Subject: Toy spider that runs on salt water

Hello,

We sell science kits to museum shops and schools. We need a build-it-yourself toy spider, for children of eight and over, that runs on a few drops of salt water. We expect to sell 60,000 a year.

The supply is the magnesium-air cell that our refills already serve: plates 0.5 mm thick, 1.2 V when wet, about 35 mW. You may choose the plates' outline. One wetting should last six hours. A child must be able to take the cell out, rinse it and put it back, and the salt water must stay away from the motor while the toy runs on the level.

On a table or hard floor it should travel at 0.15 to 0.25 m/s, with at least 1.5 mm of air under the body. All eight legs must move, each foot by 8 mm or more, and neighbouring legs in opposite directions. Lint gets into everything, so there must be a way to reach the gears.

It has to lie in a box insert of 130 x 140 x 50 mm and weigh under 45 g. It should survive a sideways push of 3 N on any foot and a fingertip pressing on its back or head with 10 N.

The child builds it by hand, without glue, screws or tools. Our benches can press small drive parts together beforehand. We are a toy moulder: our mould inserts take pieces up to 70 mm long, and we have no gluing or screwdriving stations.

The complete kit, with its first plate, should leave the factory at no more than 3.50 euros.

Regards,
Purchasing

## Design

Front-body positions below count from the middle of the driven axle: x toward the tail, y to the side, z up.

**What 35 mW has to do**

At 1.2 V the cell gives about 30 mA. A small coreless motor turns that into 0.02 mN m at 9,000 rpm, or 19 mW. At the 45 g limit the toy weighs 0.44 N. Rolling drag at 5% is 0.022 N. The other loads are 3 N on a foot and 10 N on the back.

**1. Wheels carry it, legs mime**

Feet that bore the weight and only swung would drag with 0.3 x 0.44 = 0.13 N, twice what the motor can push. Feet that also lift need a second motion in each of eight legs, which would add pieces and cost. So two tyred 17 mm wheels drive, two 11 mm wheels carry the tail, and every foot hangs clear of the floor.

**2. Three gear stages, no worm**

The speed band on 17 mm wheels means 170 to 280 rpm, a reduction of 32 to 53. Stages of 9:32, 10:34 and 10:34 give 41.1, so 219 rpm and 0.195 m/s.

- Needed at the axle: 0.19 mN m for rolling (0.022 N x 8.5 mm) and an estimated 0.2 for the legs.
- Available: 0.02 x 41.1 x 0.65 = 0.53 mN m, or 0.063 N at the rim.
- A worm at 40% efficiency would give 0.33 mN m, which is too little.
- Grip isn't the limit: half the weight on rubber holds about 0.15 N.

**3. The motor lies lengthwise**

Can and shaft are 15 mm long. Set crosswise between the wheels, they would push these out into the legs' lever pins, which begin 8.5 mm from the middle. Lengthwise, the gearbox is 8.4 mm wide over its main walls and fits between the wheels. The first stage is then a crown gear. The gearbox is shut toward the floor against lint. A 2.4 mm cleaning hole in each half faces a shoulder panel that pulls off. A window of 5.6 x 2.4 mm across the seam faces forward and up, above the deck. With the head and fangs off it bares the middle gear, which has a wheel in the second stage and a pinion in the third.

**4. Two sliding carriers work eight legs**

A crank pin on each wheel, 1 mm off centre, shuttles a carrier. Each carrier moves two legs on either side through 6 mm levers. The pins stand half a turn apart, so neighbours swing oppositely, by 9.6 degrees each way. The shortest reach from hip to toe is 42.5 mm. With 0.55 mm of play taken off the 2 mm stroke, that foot still moves 1.45 / 6 x 42.5 = 10 mm.

Separate cranks for the legs would multiply the pieces. Here one carrier moulding serves twice, the second turned over, and so does one crank wheel.

**5. Hip posts tied at both ends**

Three newtons on the longest leg, 55 mm from its hip, put 28 N on its lever pin and 31 N on its hip post. A free-standing post, 2.4 mm thick at the root, would see 31 x 3.6 / 1.32 = 85 MPa, and ABS yields near 40. A deck that holds the tips brings this to 3/16 x 31 x 7.2 / 1.32 = 32 MPa. The deck also holds the gearbox down, props the eyes and catches the head.

**6. The cell is a drawer and also the switch**

At about 10 mA/cm², 30 mA needs 3 cm², so the plates' active area is 17 x 17 mm. That magnesium weighs 0.25 g and holds about 0.56 Ah; six hours take 0.18 Ah. An ordinary iron-cored motor at 100 mA would need three times the area.

The tray measures 33 x 23 x 4.6 mm. Cathode, separator and magnesium lie in it under a snap lid, and slots in the floor let in air. Two sprung contacts press on tabs outside the wet pocket. Pulling the tray opens both poles, so the kit needs no switch. Rebates along the tray's lower edges and unequal rails stop it from going home upside down. A hatch above gives a finger room, and a cam holds it open or shut.

**7. Body split at the waist**

Head and abdomen in one shell would be about 88 mm long, beyond the 70 mm inserts. The abdomen is two halves closed round the gearbox's tail. The longest piece is the third leg, at about 63 mm.

**Making**

- Shells, legs, feelers, fangs, deck, gearbox halves, hatch, tray, lid and eyes: injection-moulded ABS, which takes pegs and snaps. Main shells are 1.2 mm thick. Ribs inside the abdomen start at 0.7 mm, so that the smooth skin doesn't sink.
- Gears, carriers and wheels: injection-moulded acetal, for low friction.
- Crank axle: 2 mm stainless 304, headed with a collar, knurled for its gear, and ground flat at each end on opposite sides.
- Contacts: 0.2 mm phosphor bronze, stamped and nickel-plated; the motor comes with them soldered to its leads. Separator: die-cut nonwoven.
- Bought: 6 x 12 mm motor with leads, two 13 x 1.5 rubber rings as tyres, two 0.8 x 8 gear pins, a 1.5 x 16 stainless tail pin, air cathode and magnesium sheet.

Moulding suits 60,000 a year. Standard bought parts, shared mouldings and the absence of screws and switch serve the price.

**Assembly**

1. On the bench, press the pinion on the motor and the output gear on the axle.
2. Lay pins, gears, axle and motor in one gearbox half and close the other.
3. Push the contacts sideways into their pockets on the gearbox's tail, red lead on the right. Both leads end on the gearbox, so none crosses the abdomen's seam.
4. Press on the tyred crank wheels. Close the abdomen over tail, hatch and tail wheels.
5. Lay the lower carrier in the belly and lower the gearbox over it.
6. Drop the legs on their posts, then add upper carrier, feelers and fangs. Snap on the deck.
7. Peg the eyes into the head and fit the head, then the shoulder panels.
8. Load and wet the tray and slide it in.

For service the tray comes out, the panels unplug, and with the head off a fingernail frees the deck's hooks.

**Check against the brief**

- Box of 130 x 140 x 50 mm: met. About 115 x 122 x 45 mm with the legs at the worst end of their swing.
- Mass under 45 g: met. 35 g is planned; the pieces add up to nearer 38 g.
- Speed: 0.195 m/s worked out, to be tested. The motor is listed at 9,000 rpm for 1.5 V; if its speed falls in proportion at 1.2 V, 7,200 rpm gives 0.156 m/s, close to the lower limit of 0.15. Its loaded speed at 1.2 V must be measured, and the reduction or the motor changed if it falls short. The legs' friction is uncertain too.
- Foot travel of 8 mm and opposite swing: met, 10 mm at the worst foot.
- Air of 1.5 mm under the body: met, 1.85 mm under the gearbox and 2 mm under the chin.
- Cell out, rinsed and back by a child: not shown yet. The tray is drawn to slide out and its lid to unsnap by hand; the finger forces are to be tested with children.
- Six hours: enough magnesium; drying of the brine is to be tested.
- 3 N on a foot: to be tested. The fourth leg's thigh is twisted by 3 x 45 = 135 N mm at its upper bend. At 3 mm thick it would see 135 / 5.3 = 25 MPa of shear, about where ABS yields; at 3.6 mm it sees 135 / 9.2 = 15 MPa. The legs' other thin places are worked out as if the whole push bent them. Where the fourth leg's next segment begins, 43 mm from the toe, 3.2 mm would mean 129 / 3.2 = 40 MPa, which is ABS's yield; at 3.6 mm it sees 129 / 4.6 = 28 MPa. Five places on the first, third and fourth legs would see 33 to 38 MPa if they were 0.2 to 0.4 mm thinner. The highest left is the third leg's thigh, with 3 x 48.5 / 4.6 = 32 MPa.
- 10 N fingertip: to be tested. On the eyes and shoulders, props and panel feet carry it to the deck.
- Salt water kept from the motor on the level: to be tested.
- Reach to the gears: met. The right cleaning hole serves the first stage; the left one meets the crown gear's plain back. Without the window the other two stages would mean opening the gearbox. Through it a thin brush reaches both rows of the middle gear's teeth, and turning the wheels brings them all past. Like the holes it has no plug, since it lies inside the head and faces away from the floor. How much lint gets in there, and how well it comes out, is to be tested.
- Pieces up to 70 mm, no glue or screws: met. No tools: whether a child's hands can press every peg and both crank wheels home is to be tested; fits that prove too tight must be eased.
- 3.50 euros: not costed; pieces, moulds and packing must be priced before release. Rigid legs, shared mouldings and the lack of switch and screws serve it.

Trade-offs I accept: the legs swing but don't lift. The cell leaks if the toy is tipped over; the brief asks only for level running. Only the leads' colour shows which contact goes where.

Still open: the gears are so fine that a small burr can stop the toy; their drawings need a burr limit, and the moulded sets a running check.

design.py (build123d, millimetres) builds the pieces and their assembly, and ends with product, the parts list, where each made piece names the folder of its shop programs. Its other words: bodies: what moves as one, the first standing still; joins: how the copies of a body hold; joints: a tree, each at 0 in the pose drawn; holds_by: the pair that keeps a setting, or hand, or load; flexible: thin and springy; stops: copies that meet at the end of a range; loops: pins that close a linkage; couples: gears, screws, belts and cables; followers: pushed along until they touch; rolls: how it runs on the floor; cables: drawn only; order: each copy with the way it comes from, and how far; show: about six seconds of the product at work; comes_out: pulls right out; along: threaded on before the wire is fixed; bends: pressed aside as the other moves; limbs: a latch, tab or flap that bends as part of its piece; yearly: how many are made in a year; spec: the ratings, loads, sizes and flows of such a product; turn: leaves its place by turning; drives: what moves each axis. Part 1 of 2:

FILE: design.py
"""Salt water powered spider: a toy of pegged and snapped mouldings that runs on a magnesium-air cell. It faces -X; its left is -Y.

A coreless motor turns a crank axle through three gear stages. Its two tyred wheels drive the toy, whose tail rides on two
idle ones, and their crank pins shuttle two carriers in opposite ways, each of which swings two legs on either side.
"""

import math
from functools import cache

from build123d import *


# ---------------------------------------------------------------- throughout
WALL, PLATE, DRAFT, SEAM = 1.2, 1.1, 0.7, 0.15
PLAY = 0.2  # running clearance, across
CRUSH, SNUG, GRIP, KNURL_GRIP = 0.1, 0.07, 0.04, 0.05  # interference across: of pegs that hold alone, of pegs that are also shut in, of tenons and round seats, and under the knurl
BARB = 0.4  # how deep a snap catches
PEG_D, PEG_L, BOSS_D, STOUT_BOSS_D, POST_D, LEAD_IN = 1.4, 2.8, 3.3, 3.8, 2.2, 0.3

# ---------------------------------------------------------------- front body
# Its sizes count from the middle of the crank axle. It stands nose down, with 2 mm under the chin; the feet all hang clear of the floor.
WHEEL_R, AXLE_X, NOSE_DOWN = 8.5, -13, 5
FRONT = Location((AXLE_X, 0, WHEEL_R), (0, -NOSE_DOWN, 0))
RIM_Z = -1.5
HEAD_ROWS = {  # height: half outline, from the face round to the waist; each temple has a hollow between its eyes
    RIM_Z: [(-21.8, 0), (-21, 6), (-19, 11.5), (-16.3, 16), (-11.3, 19.5), (-4, 19.7), (3, 19.7), (11, 19.5), (15.2, 15.8), (16.8, 8), (17, 0)],
    4.8: [(-21.6, 0), (-20.8, 6), (-18.4, 11.2), (-15.5, 15.5), (-11, 19.2), (-4, 19.4), (3, 19.4), (10.9, 19.3), (14.9, 15.5), (16.1, 8), (16.2, 0)],
    8: [(-21.5, 0), (-20.7, 5.9), (-17.7, 10.7), (-13.5, 13.2), (-9.5, 16.5), (-4, 17.6), (3, 18), (9.5, 17.8), (13.8, 14.2), (15.2, 7.5), (15.3, 0)],
    10.5: [(-21.4, 0), (-20.6, 5.8), (-17.3, 10.5), (-12.8, 11.9), (-8.5, 12.5), (-3.5, 14.2), (3, 16.8), (8.8, 16.3), (12.8, 12.8), (14.5, 7), (14.7, 0)],
    14.5: [(-21.2, 0), (-20.3, 5.7), (-17, 10.2), (-12.4, 11.9), (-8, 12.1), (-3, 12.3), (2.4, 13.2), (7.2, 12.6), (10.9, 9.7), (13, 5.3), (13.4, 0)],
    17.5: [(-19.8, 0), (-18.9, 5.2), (-16, 9.3), (-11.8, 9.6), (-7.5, 8.4), (-2.5, 10.4), (1.8, 10.4), (5.2, 9.6), (7.8, 7.6), (9.6, 4), (10, 0)],
    20.2: [(-17.7, 0), (-17, 4), (-14.4, 7), (-11, 7.1), (-7.2, 6.3), (-3.2, 7.3), (0, 7.3), (2.4, 6.6), (4, 5), (4.8, 2.6), (5, 0)],
    21.4: [(-13, 0), (-12.5, 2), (-11.2, 3.3), (-9.4, 3.8), (-7.2, 3.9), (-4.8, 3.9), (-2.8, 3.8), (-1.2, 3.4), (-0.2, 2.6), (0.4, 1.4), (0.6, 0)],
    21.6: [(-9, 0), (-8.8, 0.7), (-8.3, 1.1), (-7.6, 1.3), (-6.7, 1.4), (-5.7, 1.4), (-4.8, 1.3), (-4.1, 1.2), (-3.6, 0.9), (-3.2, 0.5), (-3, 0)],
}
EYES = [(-18.9, 3.7, 6, 1), (-15, 8.6, 3.8, 0.8), (-2.5, 7.3, 4.4, 0.5)]  # x, y, diameter, depth of the rim under the skin
EYE_FLARE = 25
EYE_WEB_Z, EYE_PEG, EYE_PROPS = 14, (-11.6, 6.1), [(-14.6, 5.5), (-2.5, 8.6)]
EYE_WEB = [(-18.4, 0), (-17.9, 4.6), (-14.6, 8.6), (-1, 8.6), (-1, 4.6), (-12.8, 4.6), (-12.8, 0)]
PANEL = [(7, 7.2), (-1.6, 12), (-1.6, 21), (18, 21), (12.5, 11.5)]  # the shoulder panel from above
PANEL_Z, PANEL_R, PANEL_CORNER, PANEL_GAP = 9.2, 1.5, 3.5, 0.25
HEAD_POST, PANEL_POST, PANEL_FEET = (-6.8, 12), (6.6, 13), [(1, 12.8), (7, 9.4)]
NIBS, NIB_W, NIB_Y = (-10, -4.5), 1.4, (17.4, 18.35)  # where the deck catches in the head's windows: x, width, y of the windows' back and of their sills
FANG = [(5, 10.8), (8.2, 9.2), (9.6, 5), (9, 0.5), (7, -2.4), (4.4, -3.2), (1.8, -1.2), (0.4, 3.5), (1.2, 8.6)]  # y, z
FANG_MID, FANG_BACK = (5, 4), -16.8
FANG_ROWS = [(0, 1), (2.5, 0.99), (5, 0.95), (7, 0.83), (8.5, 0.62), (9.3, 0.38), (9.6, 0.15)]  # length from the back, scale
CLAW = [(5.2, -0.8), (5.4, -2.4), (4, -3.3), (2, -3.4), (0.7, -2.8), (1.8, -2.1), (3, -0.8)]  # carried back to the parting
CLAW_MID, CLAW_SHORT = (2.6, -2.6), 3
FANG_WEB, FANG_TENON = (3, 7, 2.5), 7  # width, height and depth of the web between the lobes; the tenon's width
FANG_ARCH = [(10.2, -3), (10, 5), (8.4, 9.5), (5, 11.1), (2.2, 10.1), (0, 8)]

# legs: each is one rigid moulding, the two sides are mirror images, and the hips only swing fore and aft
HIP_Y, HIP_PITCH = 15.6, 6.8
HIP_D, HIP_POST_D, HIP_PLAY, HIP_HALF = 4.4, 2.2, 0.15, 3.5  # each leg's sleeve, and the belly's post that it turns on
LEVER, LEVER_BAR, PIN_D, COLLAR_D = 6, (3.6, 4.7), 2.2, 2.5  # the bar's width at the hip and its height
REAR_ARCHES = [(0.6, 6.7), (7.9, 13.4)]  # x limits round the third and fourth legs; the front ones mirror them
LEG_ARCH_Z, ARCH_LIP = 2.6, (0.7, 0.35)  # the lip round each arch: width, height
LIMB_BEND, THIGH_SPANS = 3.6, 5
THIGH_SEAMS, THIGH_MARKS = {1: 0.62, 4: 0.38}, {1: (0.36, 0.48)}  # how far along the thigh; the legs don't part there
GROOVE, MARK_D = (0.3, 0.2), 1.5  # width, depth
LIMB_ROUND = 1.9  # sections above this radius are a little oval, to stay thin enough to mould
LEGS = {  # heading from +Y toward the tail; the thigh's corners; knee to toe; radii along each of the five segments
    1: dict(heading=-38, thigh=[(-11, 23, -2), (-14.5, 26, 19.5), (-19, 27.5, 21)], joints=[(-26, 30.5, 19.5), (-36, 34.5, 14.5), (-40, 36.5, 4), (-45, 40, 1)],
            radii=[(1.8, 2.1, 2.5, 2.6, 2.2, 1.7, 1.7, 2), (1.7, 1.8, 1.9, 2), (1.6, 1.5, 1.4, 1.7), (1.3, 1.2, 1.1, 1.5), (1.1, 1.4, 1.2, 1)]),
    2: dict(heading=-15, thigh=[(-3.6, 23, -2), (-5, 23.8, 23.5), (-7, 26.5, 27)], joints=[(-10, 33, 28.5), (-14, 43.5, 22.5), (-18.5, 51.5, 8), (-20, 58.5, 4.5)],
            radii=[(1.8, 2.2, 2.5, 2.4, 2.1, 1.8, 1.8, 2.2), (1.8, 2.1, 2.3, 2.4), (2, 2, 1.8, 2.1), (1.7, 1.6, 1.3, 1.8), (1.3, 1.7, 1.4, 1.1)]),
    3: dict(heading=26, thigh=[(3.6, 23, -2), (9, 23.3, 22), (10.3, 25.5, 26)], joints=[(13, 33, 29), (18.5, 45, 27.5), (29, 53, 13), (38.5, 58.5, 6.5)],
            radii=[(1.8, 2.2, 2.5, 2.4, 2.1, 1.8, 1.8, 2.4), (1.9, 2.3, 2.7, 2.5), (2.1, 2.2, 2, 2.4), (1.9, 1.7, 1.4, 2), (1.4, 1.6, 1.4, 1.3)]),
    4: dict(heading=42, thigh=[(11, 23, -2), (16.5, 22, 21.5), (19.5, 23, 24)], joints=[(26.5, 25.8, 24), (37.5, 33.5, 21.5), (51, 38, 12), (58.5, 39, 16)],
            radii=[(1.8, 2.2, 2.7, 2.6, 2.1, 1.8, 1.8, 2), (1.8, 2.1, 2.5, 2.5), (2, 2, 1.8, 2), (1.5, 1.4, 1.3, 1.6), (1.2, 1.3, 1.4, 1.3)]),
}
FEELER_ROOT, FEELER_TENON, FEELER_SEAT_D, FEELER_HEEL, HEEL_HALF = (-15.3, 12.5, 0.5), 2, 4.2, (-1.4, 1.2), 1.6
FEELER = dict(heading=-75, thigh=[(-21, 14, 0.5), (-23.3, 15.5, 8)], joints=[(-30, 18, 12), (-35, 16, 7), (-35.5, 13.5, 1.8)],
              radii=[(1.5, 1.6, 1.7, 1.6, 1.9), (1.4, 1.7, 1.5, 1.8), (1.4, 1.5, 1.7, 1.9), (1.3, 1.4, 1.4, 1.2)])

# leg works, between belly and deck
WORKS = 3.6  # the belly's floor lies this far below the axle and the deck this far above
CARRIER_Z, RAIL_Y, BAR_X = (2.4, 3.5), (6.8, 8.1), (-14.7, -13.4)  # limits of the plate, its side rails and its cross bar
EYELET_W, YOKE_FOOT, YOKE_HEAD, YOKE_TOP = 5.4, 18, 6.4, 2.2
PILLAR, FANG_WALL, REAR_STOP = (1.4, 2.6), 1, (1, 1.4)
END_FLOAT = 0.1  # between a carrier at the end of its stroke and its stops
HOOK_X, HOOK_Y, HOOK_CATCH = (10.6, 11.7), (4.5, 6.6), WORKS + PLATE + PLAY / 2
DECK_BOSS_Z = WORKS + PLATE + PEG_L + LEAD_IN
WHEEL_WINDOW, KEEL, DECK_SLOT = (16.2, 13.2), 17.6, -12.5
DECK = [(-16.4, 0), (-16.4, 10), (-11.4, 17.8), (11.7, 17.8), (13.8, 14.4), (13.8, 4.3)]

# gearbox
MODULE, PRESSURE, SHIFT, BACKLASH = 0.3, 20, 0.35, 0.06
MOTOR_Z, CROWN_Z, PINION_Z, WHEEL_Z = 9, 32, 10, 34
RATIO = CROWN_Z / MOTOR_Z * (WHEEL_Z / PINION_Z) ** 2
CENTRES = MODULE * (PINION_Z + WHEEL_Z) / 2
CROWN_AT, CROWN_FACE = (-4.5, 10), (4.65, 5.3)
MIDDLE_ANGLE = math.atan2(CROWN_AT[1], CROWN_AT[0]) + math.acos(math.hypot(*CROWN_AT) / 2 / CENTRES)
MIDDLE_AT = (CENTRES * math.cos(MIDDLE_ANGLE), CENTRES * math.sin(MIDDLE_ANGLE))
BOX_IN, BOX_OUT, BOX_RIM, GEAR_END, CROWN_END, GEAR_ROOM, WAIST_D = 3.1, 4.2, 1, 2.95, 3.05, 5.6, 8.2
BOX_BASE, BOX_LUG, BOX_PEGS = (-10.2, 10.2), (8.7, 9.8), [(8, -0.5), (1.8, 15)]
BOX_POCKET = (7, 4.3, 3.2)  # x, z, diameter
CLEANING_HOLE = (-0.5, 10.4, 2.4)  # x, z, diameter; it faces the shoulder panel
GEAR_WINDOW = (156, 2.4, 2.8)  # degrees round the middle gear, height, reach to either side of the seam; it opens above the deck
TAIL_X, TAIL_EARS, TAIL_EAR_R, TAIL_PEG_D = 22.6, 3.3, 2.3, 2.4
LEAD_WAY = (2.2, 4.4)  # height, width
CROWN_BACK, MIDDLE_WHEEL, OUTPUT_WHEEL = -2.75, (1.7, 2.7), (-0.6, 0.8)  # where the wheels lie along their shafts
GEAR_HUB_D, STOUT_HUB_D, OUTPUT_HUB_D = 2.2, 3.4, 4
GEAR_PIN, AXLE = (0.8, 8), (2, 12.2)  # diameter, length
AXLE_SEAT, AXLE_COLLAR, AXLE_FLAT = (2.2, 3.6), (2.8, 0.5), (0.35, 1.9)  # diameter or depth, and length
PIN_CAP, GEAR_PLAY, SHAFT_PLAY = 4.7, 0.06, 0.1  # the spur stages' contact ratio is 1.44, and 1.25 with their play taken up
MOTOR_D, MOTOR_L, MOTOR_SHAFT = 6, 12, (0.8, 3)  # a 612 coreless motor
MOTOR_X, PINION_X = 1.9, (-1.9, 1.5)
MOTOR_PLAY, MOTOR_FLATS = 0.05, 2  # across the motor's bed; the length of the two flats that pinch the can's rear end
HUB_Y, TREAD_Y, HUB_D = (4.3, 6.6), (4.85, 6.45), 4.8
TYRE_CORD, TYRE_GROOVE = 1.5, 0.25  # a 13 x 1.5 O-ring, stretched to a bore of 14
CRANK_R, CRANK_D, CRANK_END = 1, 2.4, 8.1
SWING = round(math.degrees(math.asin(CRANK_R / LEVER)), 1)

# ---------------------------------------------------------------- abdomen
EGG, EGG_TAPER = (26.5, 25.5, 20.5), 0.07  # half length, width and height
EGG_PLACE = Location((27, 0, 23), (0, 19, 0))
RIB, RIB_DRAFT, BOSS_WALL = 0.7, 0.5, 0.8  # thin behind the smooth skin, against sink
SEAM_PEGS, SEAM_PEG_DEPTH = (35, 112, 171, 198), 2.4  # degrees round the seam, from the tail downward
HATCH_NOSE, HATCH_NECK, HATCH_Z = 10.8, 4.2, 31
HATCH_FLARE = [(23, 4.2), (31, 5.8), (38, 10), (44, 15), (56, 16)]
HINGE, HINGE_D, HINGE_END, HATCH_OPENS = (19.5, 41), 2.2, 6.6, 70
HATCH_STOP, HATCH_REST = [(17.05, 33.4), (24, 32)], (36.6, 38.2, 7.5)  # a web across, which the nose meets; x, z, y of a ledge under each edge
CAM_R, CAM_DROP, CAM_HEEL = 3.1, 2.5, (-8, 0.2)  # the hatch's cam: radius, centre under the hinge, and where its rib meets the nose
RIB_TURNS = range(217, 288, 14)  # the cam's rib runs along the hatch's middle, so many degrees round the seam
DETENT_D, DETENT_REACH, DETENT_ROOT = 2.6, 5.8, 15  # the springy post, drawn unbent, 0.4 into the cam: distance from the hinge, y about which it bends
DETENT_WAY = Vector(0, 0, -1).rotate(Axis.Y, -HATCH_OPENS / 2)
DETENT_AT = Vector(HINGE[0], -1, HINGE[1]) + DETENT_WAY * DETENT_REACH
DOOR_Y, DOOR_Z = 11.7, 14.5
RAIL_X, RAIL_LIP, RAIL_FLARE, BAFFLE_Z = (17, 43), 8.5, (3, 1.8), (14, 30.6)  # the flare's length and rise
TAIL_WHEEL_AT, TAIL_WHEEL_R, TAIL_PIN = (33, 5.5), 5.5, (1.5, 16)
TAIL_WHEEL_Y, TAIL_TREAD_Y = (0.15, 5.4), (3, 5)

# the cell and its contacts
TRAY_AT, TRAY, TRAY_BOW = (18, 0, 19.6), (33, 23, 4.6), 2
TRAY_POCKET, TRAY_SLOT = (2, 25, 18.2), (28.4, 31.2, 18)  # start, end, width
TRAY_WELL = (27.3, 12)  # end, width
KEEL_Y, SCALLOP, TRAY_NOSE = 10.1, (15.6, 10), 0.6  # half width under the rebates; x and length of the finger hollows; the lead-in
AIR_SLOTS, AIR_SLOT, AIR_PITCH = 5, (13.5, 1.8), 3
LAYER, TAB_END, TAB_Y = 0.5, 7.5, 0.65
OVERHANG, SQUEEZE = 0.5, 0.15  # the separator stands out all round the electrodes, and the lid presses it
FABRIC_END, FABRIC_Y = TRAY_POCKET[1] - PLAY / 2, (TRAY_POCKET[2] - PLAY) / 2
PLATE_END, PLATE_W = FABRIC_END - OVERHANG, 2 * (FABRIC_Y - OVERHANG)
SILL, SILL_CREST = 0.4, (1, 1.3)  # how far it stands above a tab, and its top's x limits
SILL_TOE = (0.8, 5.2)  # it carries the sill's ramp on down, under the tip of the free contact: reach before the tray, width
LID_X, LID_SLIT, LID_ARM_H = (5.8, 24.7), (23.4, 1), 2  # x limits; end and width
LID_NIB, LID_EAR, LID_TONGUE = (7.9, 9.5), (3, 11.35), (26.8, 7.2)  # x limits; length and reach; reach and inner edge
LID_PAD, EAR_TRAVEL = 2, 0.4  # the stop behind each ear: its length, and how far the ear can be pinched
CONTACT_X, CONTACT_Y, CONTACT_W, STRIP, STRIP_R = 12.5, 3.2, 4, 0.2, 0.4
CLIP_W, CLIP_LEGS, CLIP_SHELF = 1.6, (6, 3.3), 1.3  # the contact's foot: width over its legs, their lengths, and the flat that lies on the ledge
CONTACT_ARM, CONTACT_TIP, CONTACT_BITE = (7.1, 21.5), (2.8, 31), 0.1  # length and slope; how far the nose is drawn into its tab
HOOD_WALL, HOOD_LEGS = 1, (3.6, 2.2)  # the pocket that holds the foot
LEAD_D, LEAD_LOOP = 0.6, [((13.8, 1, 20.6), (1, 0, 0)), ((16, 1.6, 18.5), (0, 0, -1)), ((14.2, 2.6, 16.4), (-1, 0, 0)), ((12.2, 3.2, 18.5), (0, 0, 1))]  # places and directions

SIDE = Plane((0, 0, 0), (1, 0, 0), (0, 1, 0))  # for pieces that turn about Y
SLOPE = math.tan(math.radians(DRAFT))


# ---------------------------------------------------------------- plain shapes
def block(x, y, z):
    """A box between three pairs of limits."""
    return Solid.make_box(*(max(p) - min(p) for p in (x, y, z)), Plane((min(x), min(y), min(z))))


def post(at, way, d, length, draft=DRAFT):
    """A round post of diameter d at its free end, thickening along way."""
    plane = Plane(at, z_dir=way)
    return Solid.make_cone(d / 2, d / 2 + length * math.tan(math.radians(draft)), length, plane) if draft else Solid.make_cylinder(d / 2, length, plane)


def peg(at, way, d=PEG_D, length=PEG_L):
    """A press peg with a chamfered tip."""
    pin = post(at, way, d, length, 0)
    return pin.chamfer(LEAD_IN, None, pin.edges().sort_by(Axis(at, way))[-1:])


def socket(at, way, d, depth=PEG_L + 0.3):
    """What is cut for a pin: a round hole with a lead-in."""
    with BuildPart() as hole:
        plane = Plane(at, z_dir=way)
        with BuildSketch(Plane(at, plane.x_dir, -plane.y_dir)):
            Polygon((0, 0), (d / 2 + LEAD_IN / 2, 0), (d / 2, LEAD_IN), (d / 2, depth), (0, depth), align=None)
        revolve(axis=Axis(at, way))
    return hole.part


def peg_hole(at, way, d=PEG_D, depth=PEG_L + 0.3, tight=CRUSH):
    """What is cut for a peg: three flats that it crushes, like the ribs of a knurl, and three slacker ones between them."""
    plane = Plane(at, z_dir=way)
    with BuildPart() as hole:
        with BuildSketch(plane):
            RegularPolygon((d - tight) / 2, 3, major_radius=False)
            RegularPolygon((d + tight - CRUSH / 2) / 2, 3, major_radius=False, rotation=60, mode=Mode.INTERSECT)
        extrude(amount=depth)
        add(Solid.make_cone((d + LEAD_IN) / 2, (d - LEAD_IN) / 2, 1.5 * LEAD_IN, plane))
    return hole.part


def rib(x, z, y, deep=26):
    """A drafted rib, or the cut for a window, that ends at y and widens along Y from there."""
    ends = [(y, 0), (y + deep, abs(deep) * SLOPE)]
    return Solid.make_loft([Wire.make_polygon([(x[0] - g, v, z[0] - g), (x[1] + g, v, z[0] - g), (x[1] + g, v, z[1] + g), (x[0] - g, v, z[1] + g)]) for v, g in ends], ruled=True)


def web(points, y):
    """A thin rib along a line in the side view, whose edge lies at y; it thickens along Y toward the abdomen's skin."""
    line = [Vector(x, 0, z) for x, z in points]
    normals = [(b - a).cross(Vector(OUT)).normalized() for a, b in zip(line, line[1:])]
    mitres = [(u + v) / (1 + u.dot(v)) for u, v in zip([normals[0], *normals], [*normals, normals[-1]])]
    sections = []
    for deep in (0, EGG[1]):
        grown = deep * math.tan(math.radians(RIB_DRAFT))
        ends = [line[0] + (line[0] - line[1]).normalized() * grown, *line[1:-1], line[-1] + (line[-1] - line[-2]).normalized() * grown]
        left, right = ([p + Vector(0, y + deep, 0) + m * way * (RIB / 2 + grown) for p, m in zip(ends, mitres)] for way in (1, -1))
        sections.append(Wire.make_polygon([*left, *right[::-1]]))
    return Solid.make_loft(sections, ruled=True)


def dip(x, y, floor, rim):
    """The cut for a drafted pocket, which widens from its floor to its rim."""
    ends = [(floor, 0), (rim, abs(rim - floor) * SLOPE)]
    return Solid.make_loft([Wire.make_polygon([(x[0] - g, y[0] - g, z), (x[1] + g, y[0] - g, z), (x[1] + g, y[1] + g, z), (x[0] - g, y[1] + g, z)]) for z, g in ends], ruled=True)


def both_sides(shapes):
    return [*shapes, *(shape.mirror(Plane.XZ) for shape in shapes)]


def whole(half):
    """An outline from its half, which starts on the centre line."""
    return [*half, *((x, -y) for x, y in reversed(half) if y)]


def loop(points):
    return Wire([Edge.make_spline([Vector(p) for p in points], periodic=True, parameters=list(range(len(points) + 1)))])


def blend(values, t):
    """The value at t (0 to 1) on a smooth curve through evenly spaced values that never overshoots them."""
    k = min(int(t * (len(values) - 1)), len(values) - 2)
    u, rises = t * (len(values) - 1) - k, [b - a for a, b in zip(values, values[1:])]
    slopes = [rises[0], *(2 * p * q / (p + q) if p * q > 0 else 0 for p, q in zip(rises, rises[1:])), rises[-1]]
    return values[k] + rises[k] * u * u * (3 - 2 * u) + slopes[k] * u * (1 - u) ** 2 - slopes[k + 1] * u * u * (1 - u)


def hip_x(n):
    return (n - 2.5) * HIP_PITCH


HIPS = [(hip_x(n), side * HIP_Y) for n in LEGS for side in (1, -1)]
ARCHES = sorted([*REAR_ARCHES, *((-rear, -front) for front, rear in REAR_ARCHES)])
PILLARS = [(x, side * HIP_Y) for x in (-HIP_PITCH, 0, HIP_PITCH) for side in (1, -1)]
RAIL_END = hip_x(4) + EYELET_W / 2
UP, DOWN, OUT, IN = (0, 0, 1), (0, 0, -1), (0, 1, 0), (0, -1, 0)


# ---------------------------------------------------------------- legs and feelers
def limb_place(limb, root, side):
    """A limb is drawn about its root, reaching out along Y; side is 1 on the right and -1 on the left."""
    return Location((root[0], side * root[1], root[2]), (0, 0, -side * limb["heading"]))


def limb_point(limb, root, p):
    return (Vector(p) - Vector(root)).rotate(Axis.Z, limb["heading"])


def thigh_path(limb, root):
    with BuildLine():
        thigh = FilletPolyline((0, 0, 0), *(limb_point(limb, root, p) for p in limb["thigh"]), radius=LIMB_BEND)
    return thigh


def limb_sections(limb, root):
    """Centre, direction across and radius of each section, span by span. All sections contain X, the mould's pull."""
    thigh = thigh_path(limb, root)
    joints = [limb_point(limb, root, p) for p in (limb["thigh"][-1], *limb["joints"])]
    chords = [(b - a).normalized() for a, b in zip(joints, joints[1:])]
    ways = [thigh % 1, *((a + b).normalized() for a, b in zip(chords, chords[1:])), chords[-1]]
    leads = [max((b - a).length / 4, 2.5) for a, b in zip(joints, joints[1:])]
    paths = [thigh, *(Edge.make_bezier(a, a + u * lead, b - v * lead, b) for a, b, u, v, lead in zip(joints, joints[1:], ways, ways[1:], leads))]
    steps, spans = [(1 - math.cos(k * math.pi / 6)) / 2 for k in range(7)], []
    for path, radii in zip(paths, limb["radii"]):
        count = THIGH_SPANS if path is thigh else 1
        spans += [[(path @ t, path % t, blend(radii, t)) for t in ((k + step) / count for step in steps)] for k in range(count)]
    toe, way, r = spans[-1][-1]
    spans.append([(toe + way * r * math.sin(a), way, r * math.cos(a)) for a in (step * math.radians(78) for step in steps)])
    return [[(at, Vector(1, 0, 0).cross(way).normalized(), r) for at, way, r in span] for span in spans]


def half_thickness(r):
    return min(r, LIMB_ROUND + (r - LIMB_ROUND) / 3)


def limb_segments(limb, root):
    """Each segment swells toward its end and steps down to the next, which makes the rings at the joints."""
    turns = [k * math.pi / 5 for k in range(10)]
    ring = lambda at, across, r: loop([at + Vector(half_thickness(r) * math.cos(t), 0, 0) + across * r * math.sin(t) for t in turns])
    return [Solid.make_loft([ring(*section) for section in span]) for span in limb_sections(limb, root)]


def thigh_seam(n):
    """The cut for the groove round a thigh."""
    path, t, (width, depth) = thigh_path(LEGS[n], (hip_x(n), HIP_Y, 0)), THIGH_SEAMS[n], GROOVE
    r = blend(LEGS[n]["radii"][0], t)
    with BuildPart() as groove:
        with BuildSketch(Plane(path @ t, (1, 0, 0), path % t)):
            Circle(r + 0.5)
            Ellipse(half_thickness(r) - depth, r - depth, mode=Mode.SUBTRACT)
        extrude(amount=width / 2, both=True)
    return groove.part


def thigh_mark(n, t):
    """The cut for a round dimple in a thigh's front."""
    at, r = thigh_path(LEGS[n], (hip_x(n), HIP_Y, 0)) @ t, blend(LEGS[n]["radii"][0], t)
    return post(at - Vector(half_thickness(r) - 1.5 * GROOVE[1], 0, 0), (-1, 0, 0), MARK_D, 1, 10)


def lever_end(n):
    return Vector(0, -LEVER, 0).rotate(Axis.Z, LEGS[n]["heading"])


def lever_pin(at):
    """A collar with a pin at each end. It is flush with the lever's bar, on which the upper carrier's eyelet rests."""
    half, tip, r = LEVER_BAR[1] / 2, CARRIER_Z[1] - PLAY / 2, PIN_D / 2
    with BuildPart() as pin:
        with BuildSketch(Plane.XZ):
            upper = [(COLLAR_D / 2, half), (r, half), (r, tip - LEAD_IN), (r - LEAD_IN, tip), (0, tip)]
            Polygon(*((x, -z) for x, z in reversed(upper)), *upper, align=None)
        revolve(axis=Axis.Z)
    return pin.part.moved(Location(at))


def hip_bore():
    """What is cut for a hip's post: it has the post's draft, and a lead-in below."""
    d = HIP_POST_D + HIP_PLAY
    return post((0, 0, HIP_HALF), DOWN, d, 2 * HIP_HALF).fuse(post((0, 0, LEAD_IN - HIP_HALF), DOWN, d, LEAD_IN, 45))


@cache
def make_leg_right(n):
    with BuildPart() as leg:
        add(limb_segments(LEGS[n], (hip_x(n), HIP_Y, 0)))
        if n in THIGH_SEAMS:
            add([thigh_seam(n), *(thigh_mark(n, t) for t in THIGH_MARKS.get(n, ()))], mode=Mode.SUBTRACT)
        # the sleeve that stands on the hip's post, and the lever whose pin runs in a carrier's eyelet
        Cylinder(HIP_D / 2, 2 * HIP_HALF)
        with BuildSketch():
            root, tip = LEVER_BAR[0] / 2, COLLAR_D / 2 - 0.1
            Polygon((-root, 0), (-tip, -LEVER), (tip, -LEVER), (root, 0), rotation=LEGS[n]["heading"], align=None)
        extrude(amount=LEVER_BAR[1] / 2, both=True)
        add(lever_pin(lever_end(n)))
        add(hip_bore(), mode=Mode.SUBTRACT)
    return leg.part


def make_leg_left(n):
    return mirror(make_leg_right(n), Plane.XZ)


@cache
def make_feeler_right():
    with BuildPart() as feeler:
        add(limb_segments(FEELER, FEELER_ROOT))
        # heel and square tenon; deck and head shut the heel in
        add(block((-HEEL_HALF, HEEL_HALF), FEELER_HEEL, (-HEEL_HALF, HEEL_HALF)))
        with Locations((0, 0, -HEEL_HALF)):
            Box(FEELER_TENON, FEELER_TENON, WORKS + PLATE + FEELER_ROOT[2] - HEEL_HALF - PLAY, align=(Align.CENTER, Align.CENTER, Align.MAX))
        chamfer(feeler.edges().group_by(Axis.Z)[0], LEAD_IN)
    return feeler.part


def make_feeler_left():
    return mirror(make_feeler_right(), Plane.XZ)


# ---------------------------------------------------------------- head
def head_ring(t):
    rows = list(HEAD_ROWS.values())
    half = [(blend([row[i][0] for row in rows], t), blend([row[i][1] for row in rows], t)) for i in range(len(rows[0]))]
    return [Vector(x, y, blend(list(HEAD_ROWS), t)) for x, y in whole(half[::-1])]


@cache
def head_body(depth=0):
    """The head's outer form, or the form that lies so deep under it and runs on below the rim."""
    rings = []
    for t in ((k / 24) ** 1.5 for k in range(25)):
        ring, below, above = head_ring(t), head_ring(max(t - 0.02, 0)), head_ring(min(t + 0.02, 1))
        normals = [(ring[(i + 1) % len(ring)] - ring[i - 1]).cross(above[i] - below[i]).normalized() for i in range(len(ring))]
        points = [p - n * depth for p, n in zip(ring, normals)]
        rings.append(points if 0 < t < 1 else [Vector(p.X, p.Y, ring[0].Z - depth * (1 if t else 0.1)) for p in points])
    return Solid.make_loft([loop(points) for points in rings])


@cache
def eye_planes():
    """The plane and diameter of each eye on the right, sunk a little into the skin."""
    hits = [(max(head_body().find_intersection_points(Axis((x, y, 30), DOWN)), key=lambda hit: hit[0].Z), d, sunk) for x, y, d, sunk in EYES]
    return [(Plane(at - normal * sunk, normal.cross(Vector(UP)), normal), d) for (at, normal), d, sunk in hits]


def eye_column(plane, d, above):
    """An eye's outline carried down along Z with draft, so that all six go in from below."""
    ends = [Wire.make_circle(d / 2 - z * 2.5 * SLOPE, Plane(plane.origin + Vector(0, 0, z), plane.x_dir, plane.z_dir)) for z in (-10, above)]
    return Solid.make_loft(ends, ruled=True)


def eye_holes():
    """A way for each eye from below, and its flared socket in the skin."""
    sockets = [post(plane.origin - plane.z_dir * 0.1, plane.z_dir, d - 0.3, 3, EYE_FLARE) for plane, d in eye_planes()]
    return both_sides([*(eye_column(plane, d + SEAM, 4) for plane, d in eye_planes()), *sockets])


def panel_prism(inset):
    """The shoulder panel's outline seen from above, with draft, and its lower front corner rounded."""
    with BuildPart() as prism:
        for z in (0, 20):
            with BuildSketch(Plane.XY.offset(PANEL_Z + inset + z)) as outline:
                Polygon(*PANEL, align=None)
                if inset or z:
                    offset(amount=z * SLOPE - inset, kind=Kind.INTERSECTION)
                fillet(outline.vertices(), PANEL_R + z * SLOPE - inset)
        loft(ruled=True)
        with BuildSketch(Plane.XZ):
            with Locations((PANEL[1][0] + inset - 0.1, PANEL_Z + inset - 0.1)):
                RectangleRounded(40, 40, PANEL_CORNER - inset, align=Align.MIN)
        extrude(amount=30, both=True, mode=Mode.INTERSECT)
    return prism.part


def nib_windows():
    """Two small windows over the front legs on either side; the deck's nibs snap onto their sills."""
    half = (NIB_W + 2 * PLAY) / 2
    return both_sides([dip((x - half, x + half), (NIB_Y[0], NIB_Y[1] + 3), WORKS - PLAY / 4, PANEL_Z + 3) for x in NIBS])


def arch(width, top, plane, length):
    """A round-topped notch, open downward, that runs along the plane's normal."""
    r = width / 2
    with BuildPart() as notch:
        with BuildSketch(plane):
            with BuildLine():
                Polyline((r, top - r), (r + 0.1, RIM_Z - 1.5), (-r - 0.1, RIM_Z - 1.5), (-r, top - r))
                ThreePointArc((-r, top - r), (0, top), (r, top - r))
            make_face()
        extrude(amount=length)
    return notch.part


def leg_arches(lip=0):
    return [arch(rear - front + 2 * lip, LEG_ARCH_Z + lip, Plane(((front + rear) / 2, HIP_Y - 1, 0), (-1, 0, 0), OUT), 30) for front, rear in ARCHES]


def head_notches():
    """Ways through the skirt for legs, feelers, fangs and the gearbox's tail."""
    feeler = arch(3.9, 3.4, Plane((0.15, -0.5, 0), (-1, 0, 0), OUT), 30).moved(limb_place(FEELER, (*FEELER_ROOT[:2], 0), 1))
    with BuildPart() as fangs:
        with BuildSketch(Plane.YZ.offset(FANG_BACK + 2)):
            with BuildLine():
                Polyline((0, FANG_ARCH[0][1]), *FANG_ARCH[:2])
                Spline(*FANG_ARCH[1:], tangents=[(-0.04, 1), (-1, -1.2)])
                mirror(about=Plane.YZ)
            make_face()
        extrude(amount=-30)
    waist = arch(WAIST_D + 2 * SEAM, CROWN_AT[1] + WAIST_D / 2 + SEAM, Plane.YZ.offset(9), 30)
    return [*both_sides([*leg_arches(), feeler]), fangs.part, waist]


def under_skin(at, d=POST_D):
    """A post that hangs from the head's skin down to this point."""
    return post(at, UP, d, 25) & head_body(WALL / 2)


@cache
def head_wall():
    return head_body() - head_body(WALL)


def arch_lips():
    """The skirt swells into a lip round each leg."""
    with BuildPart() as lips:
        add(leg_arches(ARCH_LIP[0]))
        add(head_body(-ARCH_LIP[1]), mode=Mode.INTERSECT)
        add(head_body(WALL / 2), mode=Mode.SUBTRACT)
    return both_sides([lips.part])


def make_head():
    with BuildPart() as head:
        add(head_wall())
        add(arch_lips())
        add([*head_notches(), *eye_holes(), *nib_windows(), *both_sides([panel_prism(0)])], mode=Mode.SUBTRACT)
        # posts that peg into the deck, and bosses that carry the eyes
        for side in (1, -1):
            at = (HEAD_POST[0], side * HEAD_POST[1], DECK_BOSS_Z)
            add([under_skin(at), peg(at, DOWN)])
            at = (EYE_PEG[0], side * EYE_PEG[1], EYE_WEB_Z + PLATE)
            add(under_skin(at, BOSS_D))
            add(peg_hole(at, UP, tight=SNUG), mode=Mode.SUBTRACT)
    return head.part


@cache
def make_panel_right():
    with BuildPart() as panel:
        add(head_wall())
        add(panel_prism(PANEL_GAP), mode=Mode.INTERSECT)
        # a post that pegs into the deck, and two feet that take a finger's push
        at = (*PANEL_POST, DECK_BOSS_Z)
        add([under_skin(at), peg(at, DOWN), *(under_skin((x, y, WORKS + PLATE)) for x, y in PANEL_FEET)])
    return panel.part


def make_panel_left():
    return mirror(make_panel_right(), Plane.XZ)


def eye_lens(plane, d):
    """A dome, as full as the mould's pull allows, on its column."""
    r = d / 2 - 0.1
    rise = r * math.tan(math.asin(plane.z_dir.Z) / 2)
    ball = (r * r + rise * rise) / 2 / rise
    with BuildPart() as lens:
        add(Solid.make_sphere(ball, Plane(plane.origin + plane.z_dir * (rise - ball), -plane.z_dir, plane.x_dir)))
        split(bisect_by=plane, keep=Keep.TOP)
        add(eye_column(plane, d, 0))
        split(bisect_by=Plane.XY.offset(EYE_WEB_Z), keep=Keep.TOP)
    return lens.part


def make_eyes():
    with BuildPart() as eyes:
        with BuildSketch(Plane.XY.offset(EYE_WEB_Z)):
            Polygon(*whole(EYE_WEB)[::-1], align=None)
        extrude(amount=PLATE, dir=UP)
        add(both_sides([eye_lens(*eye) for eye in eye_planes()]))
        add([peg((EYE_PEG[0], side * EYE_PEG[1], EYE_WEB_Z + PLATE), UP) for side in (1, -1)])
    return eyes.part


def fang_lobe(outline, middle, short=0, depth=0):
    """A lobe on the right that ends so much short of the fang's tip, or the hollow that lies so deep in it."""
    mid, length, rings = Vector(0, *middle), FANG_ROWS[-1][0], []
    spokes = [Vector(0, *p) - mid for p in outline]
    for t in (k / 12 for k in range(13)):
        along, size = (blend([row[i] for row in FANG_ROWS], t) for i in (0, 1))
        x = FANG_BACK - along * (length - short) / length
        rings.append(loop([mid + Vector(x, 0, 0) + spoke * (size - along * SLOPE / 4) * (1 - depth / spoke.length) for spoke in spokes]))
    return Solid.make_loft(rings)


def make_fangs():
    with BuildPart() as fangs:
        add(both_sides([fang_lobe(FANG, FANG_MID)]))
        add(both_sides([fang_lobe(CLAW, CLAW_MID, CLAW_SHORT)]))
        with BuildSketch(Plane.YZ.offset(FANG_BACK)):
            with Locations((0, FANG_MID[1])):
                Rectangle(*FANG_WEB[:2])
        extrude(amount=FANG_WEB[2], dir=(-1, 0, 0), taper=DRAFT)
        add(block((FANG_BACK - WALL, FANG_BACK), (-FANG_TENON / 2, FANG_TENON / 2), (-WORKS - PLATE + 0.1, 1)))  # the head keeps this tenon in its slot
        chamfer(fangs.edges().group_by(Axis.Z)[0].filter_by(Axis.X), LEAD_IN)
        add(both_sides([fang_lobe(FANG, FANG_MID, WALL, WALL)]), mode=Mode.SUBTRACT)
    return fangs.part


# ---------------------------------------------------------------- belly, deck and carriers
def belly_body(rows):
    """A loft through the head's rim, drawn in by so much at each height."""
    rim = head_ring(0)
    inward = [Vector(UP).cross(rim[(i + 1) % len(rim)] - rim[i - 1]).normalized() for i in range(len(rim))]
    return Solid.make_loft([loop([Vector(p.X, p.Y, z) + n * inset for p, n in zip(rim, inward)]) for z, inset in rows])


def belly_notches():
    top = (-WORKS, RIM_Z + 1)
    legs = [block(x, (HIP_Y - 2, 45), top) for x in ARCHES]
    return [*both_sides(legs), block((-50, FANG_BACK), (-FANG_ARCH[1][0], FANG_ARCH[1][0]), top)]


def at_corners(shape):
    """A shape at the right rear, and its three mirror images."""
    return both_sides([shape, shape.mirror(Plane.YZ)])


def deck_hook():
    """It rises from the belly's floor, guides the carriers and snaps over the deck; a fingernail frees it."""
    (back, face), lean, top = HOOK_X, 2 * WORKS * SLOPE, HOOK_CATCH + 1.6
    tip = face + PLAY / 2 + BARB
    with BuildPart() as hook:
        with BuildSketch(Plane.XZ):
            Polygon((back - lean, -WORKS), (face - lean, -WORKS), (face, HOOK_CATCH), (tip, HOOK_CATCH), (tip, HOOK_CATCH + 0.4), (face - 0.1, top), (back + 0.02, top), align=None)
        extrude(amount=HOOK_Y[1] + 1, dir=OUT)
        add(dip((0, tip + 1), HOOK_Y, top, -WORKS), mode=Mode.INTERSECT)
    return hook.part


def hook_windows():
    """The mould reaches each barb through the floor."""
    face = HOOK_X[1] - 2 * WORKS * SLOPE
    return at_corners(block((face, face + WALL), HOOK_Y, (-WORKS - PLATE - 1, HOOK_CATCH)))

def make_belly():
    under, stop = -WORKS - PLATE, RAIL_END + CRANK_R + END_FLOAT
    with BuildPart() as belly:
        add(belly_body([(under, 1.4), (-WORKS - 0.2, 0.6), (RIM_Z, 0.15)]))
        add([belly_body([(-WORKS, 1.8), (RIM_Z + 0.5, 1.2)]), *belly_notches()], mode=Mode.SUBTRACT)
        # a post for each leg, whose tip enters the deck, and pillars between them that keep the deck off the sleeves
        add([shape for x, y in HIPS for shape in (post((x, y, WORKS), DOWN, HIP_POST_D, 2 * WORKS), peg((x, y, WORKS), UP, HIP_POST_D, PLATE))])
        with BuildSketch(Plane.XY.offset(WORKS)):
            with Locations(*PILLARS):
                SlotOverall(PILLAR[1], PILLAR[0], rotation=90)
        extrude(amount=2 * WORKS, dir=DOWN, taper=-DRAFT)
        # a back for the fangs and two posts, between which the carriers stop when a leg is forced, and a wall under the waist
        with BuildSketch(Plane.XY.offset(-WORKS)):
            with Locations((FANG_BACK + FANG_WALL / 2, 0)):
                Rectangle(FANG_WALL, 2 * RAIL_Y[1])
            with Locations(*((stop + REAR_STOP[0] / 2, side * RAIL_Y[0]) for side in (1, -1))):
                Rectangle(*REAR_STOP)
        extrude(amount=2 * WORKS - 0.1, taper=0.55)
        add(both_sides([dip((stop + REAR_STOP[0] / 2, stop + REAR_STOP[0] + 1), (RAIL_Y[0] - PLATE / 2, RAIL_Y[0] + PLATE / 2), RIM_Z - PLAY, -WORKS)]))
        with BuildSketch(Plane.XY.offset(-WORKS)):
            with Locations((15.3, 0)):
                Rectangle(1.4, WAIST_D)
        extrude(amount=WORKS + CROWN_AT[1] - WAIST_D / 2 - SEAM, taper=DRAFT)
        feelers, seat = [limb_place(FEELER, (*FEELER_ROOT[:2], 0), side) for side in (1, -1)], FEELER_ROOT[2] - HEEL_HALF
        add([post((0, 0, seat), DOWN, FEELER_SEAT_D, WORKS + seat).moved(place) for place in feelers])
        # windows for wheels, keel and tenons
        with BuildSketch(Plane.XY.offset(under)):
            Rectangle(*WHEEL_WINDOW)
            Rectangle(KEEL - GRIP, 2 * BOX_OUT - GRIP)
            with Locations((FANG_BACK - WALL / 2, 0)):
                Rectangle(WALL, FANG_TENON - GRIP)
        extrude(amount=PLATE, mode=Mode.SUBTRACT)
        half = (GRIP - FEELER_TENON) / 2, (FEELER_TENON - GRIP) / 2
        add([block(half, half, (under, 0)).moved(place) for place in feelers], mode=Mode.SUBTRACT)
        # four hooks for the deck
        add(hook_windows(), mode=Mode.SUBTRACT)
        add(at_corners(deck_hook()))
    return belly.part


def deck_nib(x):
    with BuildPart() as nib:
        with BuildSketch(Plane.YZ.offset(x)):
            root, tip = NIB_Y[0], NIB_Y[1] + BARB
            Polygon((root, WORKS), (tip, WORKS), (tip, WORKS + PLATE / 2), (NIB_Y[1] - 0.1, WORKS + PLATE), (root, WORKS + PLATE), align=None)
        extrude(amount=NIB_W / 2, both=True)
    return nib.part


def make_deck():
    """It ties the tops of the eight hip posts; it also holds the gearbox down, props the eyes and catches the head"""
    with BuildPart() as deck:
        with BuildSketch(Plane.XY.offset(WORKS)) as plate:
            Polygon(*whole([*DECK, (DECK_SLOT, DECK[-1][1]), (DECK_SLOT, 0)])[::-1], align=None)
            Rectangle(*WHEEL_WINDOW, mode=Mode.SUBTRACT)
            fillet(plate.vertices().filter_by(lambda v: abs(v.Y) > 9), 1)
        extrude(amount=PLATE, dir=UP)
        add(at_corners(block((HOOK_X[0] - BARB - PLAY, HOOK_X[1] + PLAY / 2), (0, HOOK_Y[1] + PLAY), (0, HOOK_CATCH))), mode=Mode.SUBTRACT)
        add(both_sides([post((x, y, EYE_WEB_Z - PLAY / 2), DOWN, POST_D, EYE_WEB_Z - PLAY / 2 - WORKS - PLATE) for x, y in EYE_PROPS]))
        add(both_sides([deck_nib(x) for x in NIBS]))
        bosses = [(x, side * y, DECK_BOSS_Z) for x, y in (HEAD_POST, PANEL_POST) for side in (1, -1)]
        add([post(top, DOWN, STOUT_BOSS_D, PEG_L + LEAD_IN) for top in bosses])
        add([*(peg_hole(top, DOWN) for top in bosses), *(peg_hole((x, y, WORKS), UP, HIP_POST_D, PLATE, GRIP) for x, y in HIPS)], mode=Mode.SUBTRACT)
    return deck.part


EYELETS = [(1, -1), (3, -1), (2, 1), (4, 1)]  # leg and side that the lower carrier works; turned over, it works the other four


def make_carrier():
    """A U that slides fore and aft, with a braced yoke for one crank pin and slotted eyelets for four legs"""
    pins = [(hip_x(n), side * (HIP_Y - LEVER)) for n, side in EYELETS]
    with BuildPart() as carrier:
        with BuildSketch(Plane.XY.offset(-CARRIER_Z[1])):
            with Locations((BAR_X[0], 0)):
                Rectangle(RAIL_END - BAR_X[0], 2 * RAIL_Y[1], align=(Align.MIN, Align.CENTER))
            with Locations(*((x, y / 2) for x, y in pins)):
                SlotCenterToCenter(HIP_Y - LEVER, EYELET_W, rotation=90)
            with Locations(*pins):
                SlotOverall(PIN_D + 3 * PLAY, PIN_D + PLAY, rotation=90, mode=Mode.SUBTRACT)
            with Locations((BAR_X[1] + 20, 0)):
                RectangleRounded(40, 2 * RAIL_Y[0], 0.6, mode=Mode.SUBTRACT)
        extrude(amount=CARRIER_Z[1] - CARRIER_Z[0])
        with BuildSketch(Plane.XZ, mode=Mode.PRIVATE) as cheeks:
            slot, low = (CRANK_D + PLAY) / 2, -CARRIER_Z[0]
            Polygon((slot, low), (YOKE_FOOT / 2, low), (YOKE_HEAD / 2, YOKE_TOP), (slot + LEAD_IN, YOKE_TOP), (slot + 0.04, YOKE_TOP - LEAD_IN), align=None)
            mirror(about=Plane.YZ)
        wall = dip((-YOKE_FOOT, YOKE_FOOT), (0.1 - RAIL_Y[1], -0.1 - RAIL_Y[0]), YOKE_TOP, low)
        add(extrude(cheeks.sketch, HIP_Y, dir=IN, mode=Mode.PRIVATE) & wall)
    return carrier.part


# ---------------------------------------------------------------- gears, drawn about Z
def polar(r, angle):
    return (r * math.cos(angle), r * math.sin(angle))


def shift_of(teeth):
    return -SHIFT if teeth == WHEEL_Z else SHIFT


def base_radius(teeth):
    return MODULE * teeth / 2 * math.cos(math.radians(PRESSURE))


def half_tooth(teeth, r):
    """Half the angle that an involute tooth takes up at radius r. Pinions are shifted out; wheels are shifted in, and give the backlash."""
    phi, at, thinning = math.radians(PRESSURE), math.acos(min(base_radius(teeth) / r, 1)), BACKLASH if teeth == WHEEL_Z else 0
    return (math.pi / 2 + 2 * shift_of(teeth) * math.tan(phi) - thinning / MODULE) / teeth + math.tan(phi) - phi - math.tan(at) + at


def gear_radii(teeth):
    """Root and tip of full-depth teeth."""
    middle = MODULE * (teeth / 2 + shift_of(teeth))
    return middle - 1.25 * MODULE, middle + MODULE


def teeth_between(teeth, z0, z1):
    (root, tip), base = gear_radii(teeth), base_radius(teeth)
    flank = [(r, half_tooth(teeth, r)) for r in (root, base, base + 0.45 * (tip - base), tip)]
    with BuildPart() as gear:
        with BuildSketch(Plane.XY.offset(z0)):
            with BuildLine():
                for turn in (2 * math.pi * k / teeth for k in range(teeth)):
                    rising, falling = ([polar(r, turn + way * a) for r, a in flank] for way in (-1, 1))
                    Line(*rising[:2])
                    ThreePointArc(*rising[1:])
                    Line(rising[-1], falling[-1])
                    ThreePointArc(*falling[:0:-1])
                    Polyline(falling[1], falling[0], polar(root, turn + 2 * math.pi / teeth - flank[0][1]))
            make_face()
        extrude(amount=z1 - z0, dir=UP)
    return gear.part


def bore(d, z0, z1):
    return socket((0, 0, z1), DOWN, d, z1 - z0)


def make_pinion():
    """Its bore is blind, so that it stops on the shaft's end."""
    with BuildPart() as pinion:
        add(teeth_between(MOTOR_Z, *PINION_X))
        add(peg_hole((0, 0, PINION_X[1]), DOWN, MOTOR_SHAFT[0], MOTOR_SHAFT[1] - MOTOR_X + PINION_X[1]), mode=Mode.SUBTRACT)
    return pinion.part


def crown_tooth():
    """A face-gear tooth: at each radius the rack that rolls with the pinion there."""
    root, tip = gear_radii(MOTOR_Z)
    sections = []
    for r in CROWN_FACE:
        rolling = r * MOTOR_Z / CROWN_Z
        lean = math.tan(math.acos(base_radius(MOTOR_Z) / rolling))
        half = lambda depth: max(rolling * (math.pi / MOTOR_Z - half_tooth(MOTOR_Z, rolling)) + (depth - rolling) * lean - BACKLASH / 2, 0.04)
        low, high = tip + 0.1, root + 0.15
        sections.append(Wire.make_polygon([(r, -half(low), -low), (r, half(low), -low), (r, half(high), -high), (r, -half(high), -high)]))
    return Solid.make_loft(sections, ruled=True)


def make_crown_gear():
    """Its back hub runs close to the wall, so that the pinion can't push it out of mesh."""
    face = -gear_radii(MOTOR_Z)[1] - 0.1
    with BuildPart() as gear:
        add([post((0, 0, CROWN_BACK), UP, 2 * CROWN_FACE[1] + 0.1, face - CROWN_BACK, 0), post((0, 0, -CROWN_END), UP, STOUT_HUB_D, CROWN_END + face, 0)])
        with PolarLocations(0, CROWN_Z):
            add(crown_tooth())
        add(teeth_between(PINION_Z, face, GEAR_END))
        add(bore(GEAR_PIN[0] + GEAR_PLAY, -CROWN_END, GEAR_END), mode=Mode.SUBTRACT)
    return gear.part


def make_middle_gear():
    with BuildPart() as gear:
        add([teeth_between(WHEEL_Z, *MIDDLE_WHEEL), teeth_between(PINION_Z, OUTPUT_WHEEL[0] - 0.3, MIDDLE_WHEEL[0])])
        add(post((0, 0, -GEAR_END), UP, GEAR_HUB_D, 2 * GEAR_END, 0))
        add(bore(GEAR_PIN[0] + GEAR_PLAY, -GEAR_END, GEAR_END), mode=Mode.SUBTRACT)
    return gear.part


def make_output_gear():
    with BuildPart() as gear:
        add([teeth_between(WHEEL_Z, *OUTPUT_WHEEL), post((0, 0, -GEAR_END), UP, OUTPUT_HUB_D, OUTPUT_WHEEL[0] + GEAR_END, 0)])
        add(bore(AXLE_SEAT[0] - KNURL_GRIP, -GEAR_END, OUTPUT_WHEEL[1]), mode=Mode.SUBTRACT)
    return gear.part


def wheel(radius, tread, hub, hub_d):
    """Rim, web and hub."""
    with BuildPart() as disc:
        add(post((0, 0, tread[0]), UP, 2 * radius, tread[1] - tread[0], 0))
        chamfer(disc.edges().sort_by(Axis.Z)[-1], 0.15)
        add(post((0, 0, tread[0] + PLATE), UP, 2 * (radius - PLATE), tread[1] - tread[0], 0), mode=Mode.SUBTRACT)
        add(post((0, 0, hub[0]), UP, hub_d, hub[1] - hub[0], 0))
    return disc.part


def axle_flat(tight=0):
    """What is ground off the axle's right end; it faces the crank pin."""
    (depth, length), r = AXLE_FLAT, AXLE[0] / 2
    return block((-2 * r, 2 * r), (r - depth - tight / 2, 2 * r), (AXLE[1] / 2 - length, AXLE[1]))


def make_tyre():
    with BuildPart() as tyre:
        Torus(WHEEL_R - TYRE_CORD / 2, TYRE_CORD / 2)
    return tyre.part


def make_crank_wheel():
    """Its D bore goes on the axle one way only, and stops on the axle's end."""
    with BuildPart() as crank:
        add(wheel(WHEEL_R - TYRE_CORD + TYRE_GROOVE, TREAD_Y, HUB_Y, HUB_D))
        add(Pos(0, 0, sum(TREAD_Y) / 2) * make_tyre(), mode=Mode.SUBTRACT)
        add(peg((0, CRANK_R, HUB_Y[1]), UP, CRANK_D, CRANK_END - HUB_Y[1]))
        add(socket((0, 0, HUB_Y[0]), UP, AXLE[0] - GRIP, AXLE[1] / 2 - HUB_Y[0]) - axle_flat(GRIP), mode=Mode.SUBTRACT)
    return crank.part


def make_tail_wheel():
    with BuildPart() as roller:
        add(wheel(TAIL_WHEEL_R, TAIL_TREAD_Y, TAIL_WHEEL_Y, STOUT_HUB_D))
        add(bore(TAIL_PIN[0] + SHAFT_PLAY, *TAIL_WHEEL_Y), mode=Mode.SUBTRACT)
    return roller.part


def make_pin(d, length):
    with BuildPart() as pin:
        Cylinder(d / 2, length, align=(Align.CENTER, Align.CENTER, Align.MIN))
        chamfer(pin.edges().filter_by(GeomType.CIRCLE), d / 10)
    return pin.part


def axle_profile():
    """Radius and height along the axle: a journal at each end, the output gear's seat, and the collar that the gear stops on."""
    r, end, edge, face = AXLE[0] / 2, AXLE[1] / 2, AXLE[0] / 10, OUTPUT_WHEEL[1]
    seat, start, collar, back = AXLE_SEAT[0] / 2, face - AXLE_SEAT[1], AXLE_COLLAR[0] / 2, face + AXLE_COLLAR[1]
    return [(0, -end), (r - edge, -end), (r, edge - end), (r, start), (seat, start + LEAD_IN), (seat, face), (collar, face), (collar, back),
            (r, back), (r, end - edge), (r - edge, end), (0, end)]


def make_crank_axle():
    """Flats on opposite sides set the crank pins half a turn apart. The gear's seat is knurled, and drawn plain"""
    with BuildPart() as axle:
        with BuildSketch(Plane.XZ):
            Polygon(*axle_profile(), align=None)
        revolve(axis=Axis.Z)
        add([axle_flat(), axle_flat().rotate(Axis.X, 180)], mode=Mode.SUBTRACT)
    return axle.part


def make_motor():
    with BuildPart() as can:
        Cylinder(MOTOR_D / 2, MOTOR_L, align=(Align.CENTER, Align.CENTER, Align.MAX))
        fillet(can.edges().filter_by(GeomType.CIRCLE), 0.3)
        Cylinder(MOTOR_SHAFT[0] / 2 + 0.02, MOTOR_L - 2, align=(Align.CENTER, Align.CENTER, Align.MAX), mode=Mode.SUBTRACT)
    return can.part


def make_motor_rotor():
    with BuildPart() as rotor:
        add(peg((0, 0, 2.05 - MOTOR_L), UP, MOTOR_SHAFT[0], MOTOR_L - 2.05 + MOTOR_SHAFT[1]))
    return rotor.part


# ---------------------------------------------------------------- contacts
def tab_top(side):
    """The cathode's tab lies on the right, the magnesium's on the left and two layers higher."""
    return PLATE + (LAYER if side > 0 else 3 * LAYER - SQUEEZE)


def contact_path():
    """The strip's middle line: a solder tag, a U for a foot, a shelf, a spring arm bent down from it, and a tip turned up for the tray to pass under."""
    x, (arm, fall), (tip, rise) = (CLIP_W - STRIP) / 2, CONTACT_ARM, CONTACT_TIP
    knee = Vector(x + CLIP_SHELF, -CLIP_LEGS[1])
    nose = knee + Vector(arm, 0).rotate(Axis.Z, -fall)
    return [Vector(-x, -CLIP_LEGS[0]), Vector(-x, -STRIP / 2), Vector(x, -STRIP / 2), Vector(x, -CLIP_LEGS[1]), knee, nose, nose + Vector(tip, 0).rotate(Axis.Z, rise)]


@cache
def make_contact():
    """Drawn as it sits. Free, its nose hangs 0.9 mm lower, so it presses the tab with 0.8 N."""
    with BuildPart() as contact:
        with BuildSketch(Plane.XZ):
            with BuildLine():
                FilletPolyline(*contact_path(), radius=STRIP_R + STRIP / 2)
            trace(line_width=STRIP)
        extrude(amount=CONTACT_W / 2, both=True)
    return contact.part


def contact_z(side):
    """The height of the foot's top at which the nose bears on its tab."""
    (_, fall), (_, rise), r = CONTACT_ARM, CONTACT_TIP, STRIP_R + STRIP / 2
    centre = contact_path()[-2].Y + r * math.cos(math.radians(rise - fall) / 2) / math.cos(math.radians(rise + fall) / 2)
    return TRAY_AT[2] + tab_top(side) - CONTACT_BITE - (centre - r - STRIP / 2)


def contact_holder(side):
    """A pocket on the gearbox's tail. The contact's foot is pushed in from the side to the back plate, and its shelf lies on a ledge"""
    half, out, ledge = CLIP_W / 2, CLIP_W / 2 + HOOD_WALL, -CLIP_LEGS[1] - STRIP / 2
    stem = out - STRIP
    with BuildPart() as holder:
        with BuildSketch(Plane.XZ):
            Polygon((-2 * out, ledge - HOOD_WALL), (out, ledge - HOOD_WALL), (out, HOOD_WALL), (-out, HOOD_WALL), (-2 * out, -out), align=None)
        extrude(amount=CONTACT_Y - CONTACT_W / 2, dir=OUT, taper=RIB_DRAFT)
        with BuildSketch(Plane.XZ):
            Polygon((-2 * out, ledge - HOOD_WALL), (-stem, ledge - HOOD_WALL), (-stem, -1), (-2 * out, -out - 1), align=None)
        extrude(amount=BOX_OUT, dir=OUT, taper=RIB_DRAFT)
        with BuildSketch(Plane.XZ):
            Polygon((-out, -HOOD_LEGS[0]), (-half, -HOOD_LEGS[0]), (-half, 0), (half, 0), (half, -HOOD_LEGS[1]), (out, -HOOD_LEGS[1]), (out, HOOD_WALL), (-out, HOOD_WALL), align=None)
            with Locations((out, ledge)):
                Rectangle(HOOD_WALL + STRIP, HOOD_WALL, align=Align.MAX)
        extrude(amount=CONTACT_Y + CONTACT_W / 2, dir=OUT, taper=RIB_DRAFT)
    return FRONT.inverse() * Pos(CONTACT_X, 0, contact_z(side)) * holder.part


# ---------------------------------------------------------------- gearbox
TAIL_PEGS = [(TAIL_X, CROWN_AT[1] + way * TAIL_EARS) for way in (1, -1)]
SHAFTS = [(0, 0), MIDDLE_AT, CROWN_AT]


def gearbox_rooms():
    """Gear rooms, lightening pockets, the motor's bed and the way for its leads. The bed's flats pinch the can along the seam, so that the halves still shut."""
    motor_z, motor_end = CROWN_AT[1], MOTOR_X + MOTOR_L
    gears = [post((x, BOX_IN, z), IN, 2 * GEAR_ROOM, BOX_IN + 1) for x, z in SHAFTS]
    pockets = [post((x, BOX_IN, z), IN, d, BOX_IN + 1) for x, z, d in (BOX_POCKET, *((x, z, TAIL_PEG_D) for x, z in TAIL_PEGS))]
    flats = [block((motor_end - MOTOR_FLATS, TAIL_X), (-BOX_IN, BOX_IN), (motor_z + up * (MOTOR_D - SNUG) / 2, motor_z + up * MOTOR_D)) for up in (1, -1)]
    bed = post((MOTOR_X - 0.05, 0, motor_z), (1, 0, 0), MOTOR_D + MOTOR_PLAY, MOTOR_L + 0.1, 0).cut(*flats)
    way = block((motor_end, TAIL_X + 3), (-1, LEAD_WAY[1] / 2), (motor_z - LEAD_WAY[0] / 2, motor_z + LEAD_WAY[0] / 2))
    return [*gears, *pockets, bed, way, post((0, 0, motor_z), (1, 0, 0), 4.2, MOTOR_X, 0)]
